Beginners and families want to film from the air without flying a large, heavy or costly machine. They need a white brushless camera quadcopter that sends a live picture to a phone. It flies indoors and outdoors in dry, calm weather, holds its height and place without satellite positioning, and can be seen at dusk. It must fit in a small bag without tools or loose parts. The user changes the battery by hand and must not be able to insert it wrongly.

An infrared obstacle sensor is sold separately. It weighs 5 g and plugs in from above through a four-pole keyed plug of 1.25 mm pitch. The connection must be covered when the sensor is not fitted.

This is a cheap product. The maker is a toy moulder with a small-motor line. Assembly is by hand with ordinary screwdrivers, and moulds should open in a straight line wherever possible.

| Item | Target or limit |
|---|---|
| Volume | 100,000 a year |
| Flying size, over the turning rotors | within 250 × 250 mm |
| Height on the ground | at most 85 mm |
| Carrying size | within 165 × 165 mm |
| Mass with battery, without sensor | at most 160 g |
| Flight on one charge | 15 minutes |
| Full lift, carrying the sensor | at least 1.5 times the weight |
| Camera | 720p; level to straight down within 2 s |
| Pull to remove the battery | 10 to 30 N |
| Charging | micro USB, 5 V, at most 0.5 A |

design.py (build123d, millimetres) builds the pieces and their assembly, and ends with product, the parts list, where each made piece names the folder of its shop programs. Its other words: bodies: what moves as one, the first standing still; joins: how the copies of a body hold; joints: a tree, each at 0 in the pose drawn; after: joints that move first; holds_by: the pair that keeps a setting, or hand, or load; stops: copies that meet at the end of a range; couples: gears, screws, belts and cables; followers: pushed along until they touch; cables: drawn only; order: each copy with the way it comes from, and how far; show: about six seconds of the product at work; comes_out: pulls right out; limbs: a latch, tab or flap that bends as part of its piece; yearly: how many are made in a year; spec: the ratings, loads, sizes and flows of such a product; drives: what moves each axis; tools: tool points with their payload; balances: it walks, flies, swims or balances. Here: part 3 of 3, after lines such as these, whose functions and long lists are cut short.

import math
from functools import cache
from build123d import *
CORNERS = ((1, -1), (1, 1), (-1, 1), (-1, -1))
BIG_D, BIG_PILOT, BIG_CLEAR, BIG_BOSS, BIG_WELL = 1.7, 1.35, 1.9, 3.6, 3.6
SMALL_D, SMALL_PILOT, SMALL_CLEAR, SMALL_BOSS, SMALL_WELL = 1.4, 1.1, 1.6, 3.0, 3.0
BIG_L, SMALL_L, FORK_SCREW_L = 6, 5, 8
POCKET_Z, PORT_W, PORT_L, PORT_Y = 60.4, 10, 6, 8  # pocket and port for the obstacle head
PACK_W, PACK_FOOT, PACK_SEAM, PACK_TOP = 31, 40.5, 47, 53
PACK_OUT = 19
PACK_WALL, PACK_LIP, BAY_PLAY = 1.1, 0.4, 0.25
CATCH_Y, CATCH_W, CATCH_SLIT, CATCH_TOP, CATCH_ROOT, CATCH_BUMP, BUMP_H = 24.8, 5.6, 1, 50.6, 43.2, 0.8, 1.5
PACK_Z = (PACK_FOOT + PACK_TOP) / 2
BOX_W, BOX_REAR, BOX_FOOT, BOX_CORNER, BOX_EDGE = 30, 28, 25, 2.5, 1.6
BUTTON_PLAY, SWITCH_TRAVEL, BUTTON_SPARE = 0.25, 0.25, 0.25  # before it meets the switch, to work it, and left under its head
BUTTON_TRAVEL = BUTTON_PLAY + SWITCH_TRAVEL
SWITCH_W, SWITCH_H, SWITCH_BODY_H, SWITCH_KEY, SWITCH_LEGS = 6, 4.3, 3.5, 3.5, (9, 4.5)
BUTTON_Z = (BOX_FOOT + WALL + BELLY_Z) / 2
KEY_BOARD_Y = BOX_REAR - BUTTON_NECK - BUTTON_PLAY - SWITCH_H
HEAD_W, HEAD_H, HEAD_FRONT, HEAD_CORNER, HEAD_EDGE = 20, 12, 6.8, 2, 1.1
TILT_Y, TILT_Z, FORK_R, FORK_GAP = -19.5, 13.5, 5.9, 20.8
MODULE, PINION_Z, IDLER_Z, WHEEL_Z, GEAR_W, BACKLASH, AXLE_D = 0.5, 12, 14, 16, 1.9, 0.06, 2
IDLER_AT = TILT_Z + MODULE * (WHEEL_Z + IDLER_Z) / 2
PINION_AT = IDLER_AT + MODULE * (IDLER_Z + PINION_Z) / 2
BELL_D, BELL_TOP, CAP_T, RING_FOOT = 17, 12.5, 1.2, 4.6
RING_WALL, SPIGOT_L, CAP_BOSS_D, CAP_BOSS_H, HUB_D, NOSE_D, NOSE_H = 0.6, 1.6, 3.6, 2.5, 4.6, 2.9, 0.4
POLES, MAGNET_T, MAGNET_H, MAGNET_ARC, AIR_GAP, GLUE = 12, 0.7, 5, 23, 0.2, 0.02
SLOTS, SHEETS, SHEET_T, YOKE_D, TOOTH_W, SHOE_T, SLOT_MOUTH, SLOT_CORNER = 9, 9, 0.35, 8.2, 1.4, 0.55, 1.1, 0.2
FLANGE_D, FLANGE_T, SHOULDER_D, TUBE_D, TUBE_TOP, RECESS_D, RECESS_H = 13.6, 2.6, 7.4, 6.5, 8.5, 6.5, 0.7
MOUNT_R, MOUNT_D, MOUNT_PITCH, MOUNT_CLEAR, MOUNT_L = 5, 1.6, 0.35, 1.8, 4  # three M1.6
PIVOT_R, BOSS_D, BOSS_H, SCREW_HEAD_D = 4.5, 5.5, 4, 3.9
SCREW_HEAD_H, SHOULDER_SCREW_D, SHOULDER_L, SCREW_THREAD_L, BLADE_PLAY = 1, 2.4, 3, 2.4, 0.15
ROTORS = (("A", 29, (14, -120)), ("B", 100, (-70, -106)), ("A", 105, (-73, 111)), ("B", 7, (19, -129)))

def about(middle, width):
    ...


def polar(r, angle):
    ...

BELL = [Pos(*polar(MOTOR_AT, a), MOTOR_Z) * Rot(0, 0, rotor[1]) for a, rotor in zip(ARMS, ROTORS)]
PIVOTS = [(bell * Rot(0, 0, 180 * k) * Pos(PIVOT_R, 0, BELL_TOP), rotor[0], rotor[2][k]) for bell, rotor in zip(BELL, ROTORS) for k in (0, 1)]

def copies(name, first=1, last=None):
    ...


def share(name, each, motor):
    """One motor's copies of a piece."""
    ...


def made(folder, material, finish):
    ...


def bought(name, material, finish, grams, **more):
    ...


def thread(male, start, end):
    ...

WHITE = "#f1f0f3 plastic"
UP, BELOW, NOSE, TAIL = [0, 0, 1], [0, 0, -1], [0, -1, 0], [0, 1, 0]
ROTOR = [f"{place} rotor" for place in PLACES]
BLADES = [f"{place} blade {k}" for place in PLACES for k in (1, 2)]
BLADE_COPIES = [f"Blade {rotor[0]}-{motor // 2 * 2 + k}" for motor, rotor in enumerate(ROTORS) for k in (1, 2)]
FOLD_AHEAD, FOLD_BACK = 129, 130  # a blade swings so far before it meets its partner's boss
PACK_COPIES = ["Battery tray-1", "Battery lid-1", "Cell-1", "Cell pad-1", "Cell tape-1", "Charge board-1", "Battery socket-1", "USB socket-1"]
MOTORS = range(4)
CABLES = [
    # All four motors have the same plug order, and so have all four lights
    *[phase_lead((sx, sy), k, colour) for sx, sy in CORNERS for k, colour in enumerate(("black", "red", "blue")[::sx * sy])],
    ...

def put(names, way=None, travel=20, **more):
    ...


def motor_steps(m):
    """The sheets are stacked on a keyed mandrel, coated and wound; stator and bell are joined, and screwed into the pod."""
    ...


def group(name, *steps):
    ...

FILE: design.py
ORDER = [
    put("Lower shell-1"), put(copies("Lens", 1, 4), UP), put(copies("Light board", 1, 4), UP), put(copies("Small screw", 1, 4), UP),
    *[step for m in MOTORS for step in motor_steps(m)],
    group("main board", put("Main board-1"), put(["Battery plug-1", "Loom socket-1"], BELOW), put(["Obstacle head socket-1", "Barometer foam-1"], UP),
          put([*copies("Motor socket", 1, 4), *copies("Light socket", 1, 4)], UP), put("Loom plug-1", BELOW, 5)),
    put("@main board", UP), put(copies("Small screw", 5, 8), UP),  # the loom's other plug is dropped through the belly's slot first
    *[put([f"Motor plug-{n}", f"Small plug-{n}"], [sx, 0, 0], 4) for n, (sx, _) in enumerate(CORNERS, 1)],
    group("head", put("Camera front-1"), put("Camera module-1", TAIL), put("Camera rear-1", TAIL), put(copies("Small screw", 17, 18), TAIL),
          *[put(name, [-1, 0, 0], 5) for name in ("Drag washer-1", "Clutch ring-1", "Tilt wheel-1")]),
    group("tilt motor", put(["Tilt motor-1", "Tilt motor shaft-1"]), put("Pinion-1", [-1, 0, 0], 4)),
    group("gear train", put("@head"), put("Idler-1", [-1, 0, 0], 4), put("@tilt motor", [1, 0, 0], 4)),  # meshed in a nest
    group("gimbal", put("Fork front-1"), put("@gear train", TAIL), put("Fork rear-1", TAIL), put(copies("Fork screw", 1, 2), TAIL)),
    put("@gimbal", BELOW, 10), put(copies("Small screw", 13, 14), BELOW, 10),
    group("video", put("Video board-1"), put("Flow camera-1", BELOW), put("Heat sink-1", BELOW)),
    group("key", put("Key board-1"), put(["Switch body-1", "Switch key-1"], TAIL)),
    # The open box is held 20 mm below the belly while the plugs of gimbal and loom go in
    group("box", put("Belly box-1"), put("@video", UP), put(copies("Small screw", 15, 16), UP), put("@key", UP), put("Power button-1", UP),
          put("Small plug-6", TAIL, 3.4), put(["Camera plug-1", "Small plug-5"], NOSE, 4), put("Loom plug-2", [1, 0, 0], 4)),
    put("@box", BELOW, 10), put(copies("Small screw", 9, 12), BELOW),
    put("Upper shell-1", UP, 25), put(copies("Shell screw", 1, 6), BELOW),
    put(copies("Leg", 1, 2), BELOW, 6), put(copies("Shell screw", 7, 10), BELOW, 10),
    group("hatch", put("Hatch-1"), put("Pull tape-1", UP)), put("@hatch", UP, 10),
    *[put(f"Blade {name}", UP, 10) for name in ("A-1", "A-2", "A-4", "A-3", "B-1", "B-2", "B-4", "B-3")], put(copies("Blade screw", 1, 8), UP),
    group("charger", put("Charge board-1"), put(["Battery socket-1", "USB socket-1"], NOSE)),
    # The cell's tabs are soldered at full length and then folded; they are drawn short and straight
    group("cell", put("Cell-1"), put("Cell pad-1", NOSE, 5), put("@charger", NOSE, 5)),
    group("battery", put("Battery tray-1"), put("Cell tape-1", UP), put("@cell", UP), put("Battery lid-1", UP)),
    put("@battery", TAIL, 40),
]

JOINS = [
    ["Hatch-1", "Upper shell-1", "snap"], ["Pull tape-1", "Hatch-1", "glue"],
    *[[name, "Main board-1", "solder"] for name in ("Battery plug-1", "Loom socket-1", "Obstacle head socket-1", *copies("Motor socket", 1, 4), *copies("Light socket", 1, 4))],
    # Each connector has its own friction lock
    ["Loom plug-1", "Loom socket-1", "press"],
    *[[f"{plug}-{m + 1}", f"{socket}-{m + 1}", "press"] for m in MOTORS for plug, socket in (("Motor plug", "Motor socket"), ("Small plug", "Light socket"))],
    *[[name, "Video board-1", "press"] for name in ("Loom plug-2", "Camera plug-1", *copies("Small plug", 5, 6))],
    ["Heat sink-1", "Video board-1", "glue"],
    ["Barometer foam-1", "Main board-1", "glue"],
    ["Battery lid-1", "Battery tray-1", "weld"],  # a solvent weld on the stepped lip, with no energy director
    ["Cell tape-1", "Battery tray-1", "glue"], ["Cell-1", "Cell tape-1", "glue"], ["Cell pad-1", "Cell-1", "glue"],
    *[[name, "Charge board-1", "solder"] for name in ("Cell-1", "Battery socket-1", "USB socket-1")],
    ["Flow camera-1", "Video board-1", "solder"], ["Switch body-1", "Key board-1", "solder"],
    ["Clutch ring-1", "Camera front-1", "press"], ["Tilt wheel-1", "Clutch ring-1", "press"],  # the slip clutch
    # A flat carries the pinion's torque and the fork's wall keeps it on: its light press only takes out play
    ["Pinion-1", "Tilt motor shaft-1", "press"], ["Tilt motor-1", "Fork front-1", "glue"],
    *[join for m in MOTORS for join in (
        *[[sheet, f"Motor base-{m + 1}", "glue"] for sheet in share("Lamination", SHEETS, m)],
        *[[f"Stator coat-{m + 1}", sheet, "glue"] for sheet in share("Lamination", SHEETS, m)],
        [f"Winding-{m + 1}", f"Stator coat-{m + 1}", "tie"],
        # A light press that may be line to line: each flange is shut in between the base and the clip or the cap
        *[[name, f"Motor base-{m + 1}", "press"] for name in share("Bearing outer ring", 2, m)],
        [f"Motor shaft-{m + 1}", f"Bell cap-{m + 1}", "press"], [f"Bell ring-{m + 1}", f"Bell cap-{m + 1}", "glue"],
        *[[name, f"Bell ring-{m + 1}", "glue"] for name in share("Magnet", POLES, m)],
        [f"Clip-{m + 1}", f"Motor shaft-{m + 1}", "snap"])],
]


def rotor_copies(m):
    singles = [f"{name}-{m + 1}" for name in ("Bell cap", "Bell ring", "Motor shaft", "Shim", "Clip")]
    return singles + share("Magnet", POLES, m) + share("Bearing inner ring", 2, m) + share("Blade screw", 2, m)


def fold_range(hand, fold):
    ahead, back = (FOLD_AHEAD, FOLD_BACK) if hand == "B" else (FOLD_BACK, FOLD_AHEAD)
    return [-back - fold, ahead - fold]


def spin(turns):
    return {name: 360 * turns * (1 if rotor[0] == "B" else -1) for name, rotor in zip(ROTOR, ROTORS)}


def tilt_axis(z):
    return {"type": "hinge", "on": "frame", "at": [0, TILT_Y, z], "axis": [1, 0, 0]}


def catch(name, s):
    xs = sorted((s * (PACK_W / 2 - PACK_WALL - 0.2), s * (PACK_W / 2 + 1)))
    ys = about(CATCH_Y, CATCH_W + CATCH_SLIT)
    return {"name": name, "of": "Battery tray-1", "box": [[xs[0], ys[0], CATCH_ROOT + 0.1], [xs[1], ys[1], CATCH_TOP + 0.5]],
            "at": [s * (PACK_W - PACK_WALL) / 2, CATCH_Y, CATCH_ROOT], "axis": [0, -s, 0], "range": [0, 6]}


BEARING = "flanged ball bearing MF52ZZ, 2 x 5 x 2.5"
GEARMOTOR = "coreless planetary gear motor 6 x 21, 3.7 V, 700:1, 39 rpm, 0.02 N m rated, 0.05 N m stalled"
SWITCH = "tactile switch 6 x 6 x 4.3, surface mount, 1.6 N"

product = {
    "name": "Brushless camera quadcopter",
    "yearly": 100000,
    "pieces": {
        "Upper shell": made("upper_shell", "ABS", WHITE),
        "Lower shell": made("lower_shell", "ABS", WHITE),
        "Hatch": made("hatch", "ABS", WHITE),
        "Leg": made("leg", "PA6", WHITE),
        "Lens": made("lens", "PC", "clear"),
        "Blade A": made("blade_a", "PA6", WHITE),
        "Blade B": made("blade_b", "PA6", WHITE),
        "Battery tray": made("battery_tray", "ABS", WHITE),
        "Battery lid": made("battery_lid", "ABS", WHITE),
        "Belly box": made("belly_box", "ABS", WHITE),
        "Power button": made("power_button", "ABS", WHITE),
        "Fork front": made("fork_front", "ABS", WHITE),
        "Fork rear": made("fork_rear", "ABS", WHITE),
        "Camera front": made("camera_front", "ABS", WHITE),
        "Camera rear": made("camera_rear", "ABS", WHITE),
        "Pinion": made("pinion", "acetal (POM)", "white plastic"),
        "Idler": made("idler", "PA6", "white plastic"),
        "Tilt wheel": made("tilt_wheel", "acetal (POM)", "white plastic"),
        "Motor base": {**made("motor_base", "aluminium 6061-T6", "aluminium"),
                       "threads": [thread(False, (*polar(MOUNT_R, a), 0), (*polar(MOUNT_R, a), FLANGE_T)) for a in (0, 120, 240)]},
        "Lamination": made("lamination", "electrical steel M270-35A", "steel"),
        "Bell cap": {**made("bell_cap", "aluminium A380", "nickel"),
                     "threads": [thread(False, (s * PIVOT_R, 0, BELL_TOP), (s * PIVOT_R, 0, BELL_TOP - CAP_BOSS_H)) for s in (1, -1)]},
        "Bell ring": made("bell_ring", "mild steel S235", "nickel"),
        "Motor shaft": made("motor_shaft", "stainless steel 420", "steel"),
        "Main board": made("main_board", "FR4", "green"),
        "Charge board": made("charge_board", "FR4", "green"),
        "Light board": made("light_board", "FR4", "green"),
        "Key board": made("key_board", "FR4", "green"),
        "Stator coat": bought("insulating epoxy resin powder, fused on the stack 0.1 thick", "epoxy resin", "#2f7d55 plastic", 0.06),
        "Winding": bought("enamelled copper wire 0.25, wound on the stator: 9 coils of 18 turns in delta", "copper", "copper", 1),
        "Magnet": bought("neodymium arc magnet N42, 15.8 x 14.4 x 5, set north and south in turn", "neodymium", "nickel", 0.08),
        "Bearing outer ring": bought(BEARING, "steel", "steel", 0.17),
        "Bearing inner ring": bought(BEARING, "steel", "steel", 0.05),
        "Shim": bought("shim ring 2 x 3 x 0.2", "steel", "steel", 0.006),  # picked by thickness to leave 0.05 of end play
        "Clip": {"bought": "DIN6799 1.5"},
        "Blade screw": bought("propeller shoulder screw M1.6, shoulder 2.4 x 3, cross recess, locking patch", "steel", "blackened steel", 0.23,
                              threads=[thread(True, (0, 0, 0), (0, 0, -SCREW_THREAD_L))]),
        "Motor screw": {"bought": f"ISO7045 M{MOUNT_D}x{MOUNT_L}"},  # with a locking patch, which the standard's name leaves out
        "Shell screw": {"bought": f"TAPPING {BIG_D}x{BIG_L}"},
        "Small screw": {"bought": f"TAPPING {SMALL_D}x{SMALL_L}"},
        "Fork screw": {"bought": f"TAPPING {SMALL_D}x{FORK_SCREW_L}"},
        "Pull tape": bought("self-adhesive pull tab 9 wide", "PET", "#14604f plastic", 0.025, flexible=True),
        "Cell": bought("lithium polymer pouch cell 952748, 3.7 V, 1350 mAh, 15 A, with protection circuit and 10k thermistor, three tabs", "cell in aluminium foil", "aluminium", 28.5),
        "Cell pad": bought("self-adhesive EVA foam pad 0.8", "foam", "black rubber", 0.015),
        "Cell tape": bought("double-sided foam tape 0.15", "foam", "black rubber", 0.05),
        "Battery socket": bought("two-blade battery socket, 15 A", "PA6", "black plastic", 0.45),
        "Battery plug": bought("two-blade battery plug, 15 A", "PA6", "black plastic", 0.55),
        "USB socket": bought("micro USB B socket, upright, pins and shell legs through the board", "steel", "steel", 0.25),
        "Loom socket": bought("keyed socket, 7 poles, 1.25 pitch", "PA6", "#e8e0c8 plastic", 0.15),
        "Loom plug": bought("keyed plug, 7 poles, 1.25 pitch", "PA6", "white plastic", 0.12),
        "Motor socket": bought("keyed side-entry socket, 3 poles, 1.25 pitch, 3 A", "PA6", "#e8e0c8 plastic", 0.08),
        "Motor plug": bought("keyed plug, 3 poles, 1.25 pitch, 3 A", "PA6", "white plastic", 0.05),
        "Light socket": bought("keyed side-entry socket, 2 poles, 1.25 pitch", "PA6", "#e8e0c8 plastic", 0.06),
        "Small plug": bought("keyed plug, 2 poles, 1.25 pitch", "PA6", "white plastic", 0.04),
        "Camera plug": bought("keyed plug, 4 poles, 1.25 pitch", "PA6", "white plastic", 0.07),
        "Obstacle head socket": bought("keyed socket, 4 poles, 1.25 pitch, with hold-down tabs", "PA6", "#e8e0c8 plastic", 0.1),
        "Barometer foam": bought("open-cell foam cap", "foam", "black rubber", 0.005),
        "Video board": bought("Wi-Fi video module 720p, 3.7 V 1.5 W, with sockets for loom, camera, tilt motor and key", "FR4", "#1c4f8c plastic", 2.8),
        # With the board it gives 27 cm2 of surface: about 45 K of rise in still air, 20 K in flight, not counting what the grille holds back
        "Heat sink": bought("self-adhesive heat sink 20 x 14 x 6, anodised", "aluminium", "aluminium", 2.2),
        "Flow camera": bought("optical flow camera, VGA", "plastic", "black plastic", 0.3),
        "Camera module": bought("camera module 720p, 90 degree lens", "plastic", "black plastic", 0.8),
        "Switch body": bought(SWITCH, "pa6", "black plastic", 0.25),
        "Switch key": bought(SWITCH, "pom", "grey plastic", 0.025),
        "Clutch ring": bought("O-ring 3 x 1, 70 Shore A, fitted dry", "rubber EPDM", "black rubber", 0.012),
        "Drag washer": bought("curved spring washer 4.2 x 7 x 0.08, free height 0.8", "stainless spring steel 301", "steel", 0.015, flexible=True),
        "Tilt motor": bought(GEARMOTOR, "steel", "nickel", 1.5),
        "Tilt motor shaft": bought(GEARMOTOR, "steel", "steel", 0.1),
    },
    "bodies": {
        "frame": ["Lower shell-1"],
        **{ROTOR[m]: rotor_copies(m) for m in MOTORS},
        **{name: [copy] for name, copy in zip(BLADES, BLADE_COPIES)},
        "battery": PACK_COPIES,
        "camera": ["Camera front-1", "Camera rear-1", "Camera module-1", "Tilt wheel-1", "Clutch ring-1", "Drag washer-1", *copies("Small screw", 17, 18)],
        "idler": ["Idler-1"],
        "pinion": ["Pinion-1", "Tilt motor shaft-1"],
        "button": ["Power button-1"],
        "key": ["Switch key-1"],
    },
    "joins": JOINS,
    "joints": [
        *[{"name": name, "type": "hinge", "on": "frame", "moves": name, "at": list(bell.position), "axis": UP} for name, bell in zip(ROTOR, BELL)],
        # A blade is loose on its screw: spin pulls it straight, and at rest it lies as it was left
        *[{"name": name, "type": "hinge", "on": ROTOR[k // 2], "moves": name, "at": list(at.position), "axis": UP, "range": fold_range(hand, fold), "holds_by": "load",
           "after": {BLADES[k ^ 1]: -PIVOTS[k ^ 1][2]}}
          for k, (name, (at, hand, fold)) in enumerate(zip(BLADES, PIVOTS))],
        {"name": "tilt", "moves": "camera", **tilt_axis(TILT_Z), "range": [0, 90]},
        {"name": "idler", "moves": "idler", **tilt_axis(IDLER_AT)},
        {"name": "pinion", "moves": "pinion", **tilt_axis(PINION_AT)},
        {"name": "battery", "type": "slide", "on": "frame", "moves": "battery", "at": [0, 0, PACK_Z], "axis": TAIL, "range": [-PACK_OUT, 36], "comes_out": True},
        {"name": "button", "type": "slide", "on": "frame", "moves": "button", "at": [0, BOX_REAR, BUTTON_Z], "axis": NOSE, "range": [0, BUTTON_TRAVEL]},
        {"name": "key", "type": "slide", "on": "frame", "moves": "key", "at": [0, KEY_BOARD_Y + SWITCH_H, BUTTON_Z], "axis": NOSE, "range": [0, SWITCH_TRAVEL]},
    ],
    "limbs": [catch("left catch", 1), catch("right catch", -1)],
    "followers": [{"joint": "key", "between": ["Switch key-1", "Power button-1"], "toward": -1},
                  *[{"joint": name, "between": [name, "Lower shell-1"], "toward": -1} for name in ("left catch", "right catch")]],
    "stops": [{"joint": "tilt", "at": 0, "between": ["Camera rear-1", "Fork front-1"]},
              {"joint": "tilt", "at": 90, "between": ["Camera rear-1", "Fork rear-1"]},
              {"joint": "battery", "at": -PACK_OUT, "between": ["Battery tray-1", "Lower shell-1"]},
              {"joint": "button", "at": 0, "between": ["Power button-1", "Belly box-1"]},
              {"joint": "key", "at": SWITCH_TRAVEL, "between": ["Switch key-1", "Switch body-1"]}],
    "couples": [{"follows": "idler", "drive": "tilt", "ratio": -WHEEL_Z / IDLER_Z, "between": ["Idler-1", "Tilt wheel-1"]},
                {"follows": "pinion", "drive": "idler", "ratio": -IDLER_Z / PINION_Z, "between": ["Pinion-1", "Idler-1"]}],
    # Rotors: 4100 rpm a volt, 2.3 mN m an ampere less 0.2 A idle; 1.8 A for good, 2.5 A peak. Together they lift 140 g at 9000 rpm and 245 g at 12000.
    # Tilt: 175 degrees a second on the full cell voltage, and pulsed to half of that. The pilot aims by the live video, so there is no encoder.
    #   The drag washer holds the setting; the clutch sets the peak torque, and slips at the stops or under a thumb.
    "drives": [*[{"joint": ROTOR[m], "by": [f"Winding-{m + 1}", f"Bell ring-{m + 1}"], "rated": 0.0037, "peak": 0.0053, "speed": 72000, "brake": False} for m in MOTORS],
               {"joint": "tilt", "by": ["Tilt motor-1", "Tilt motor shaft-1"], "rated": 0.005, "peak": 0.014, "speed": 90, "brake": False}],
    "tools": [{"on": "Camera module-1", "at": [0, TILT_Y - HEAD_FRONT, TILT_Z], "payload_kg": 0},
              {"on": "Upper shell-1", "at": [0, PORT_Y, POCKET_Z], "payload_kg": 0.005}],  # the plug-in obstacle head
    "balances": True,
    "cables": CABLES,
    "order": ORDER,
    "show": [{"move": {"battery": -PACK_OUT}, "seconds": 0.7},
             {"move": {"button": BUTTON_TRAVEL}, "seconds": 0.2},
             {"move": {"button": 0}, "light": True, "seconds": 0.2},
             {"move": {**spin(1), **{name: -fold for name, (_, _, fold) in zip(BLADES, PIVOTS)}}, "seconds": 1.3},
             {"move": {**spin(5), "tilt": 90}, "seconds": 1.8, "steady": True},
             {"move": {**spin(9), "tilt": 0}, "seconds": 1.8, "steady": True}],
    # The watts are the mean of a flight: 15 hovering, 31 at full throttle.
    "spec": {"grams": 135, "volts": 3.7, "watts": 17, "run_hours": 0.25},
}
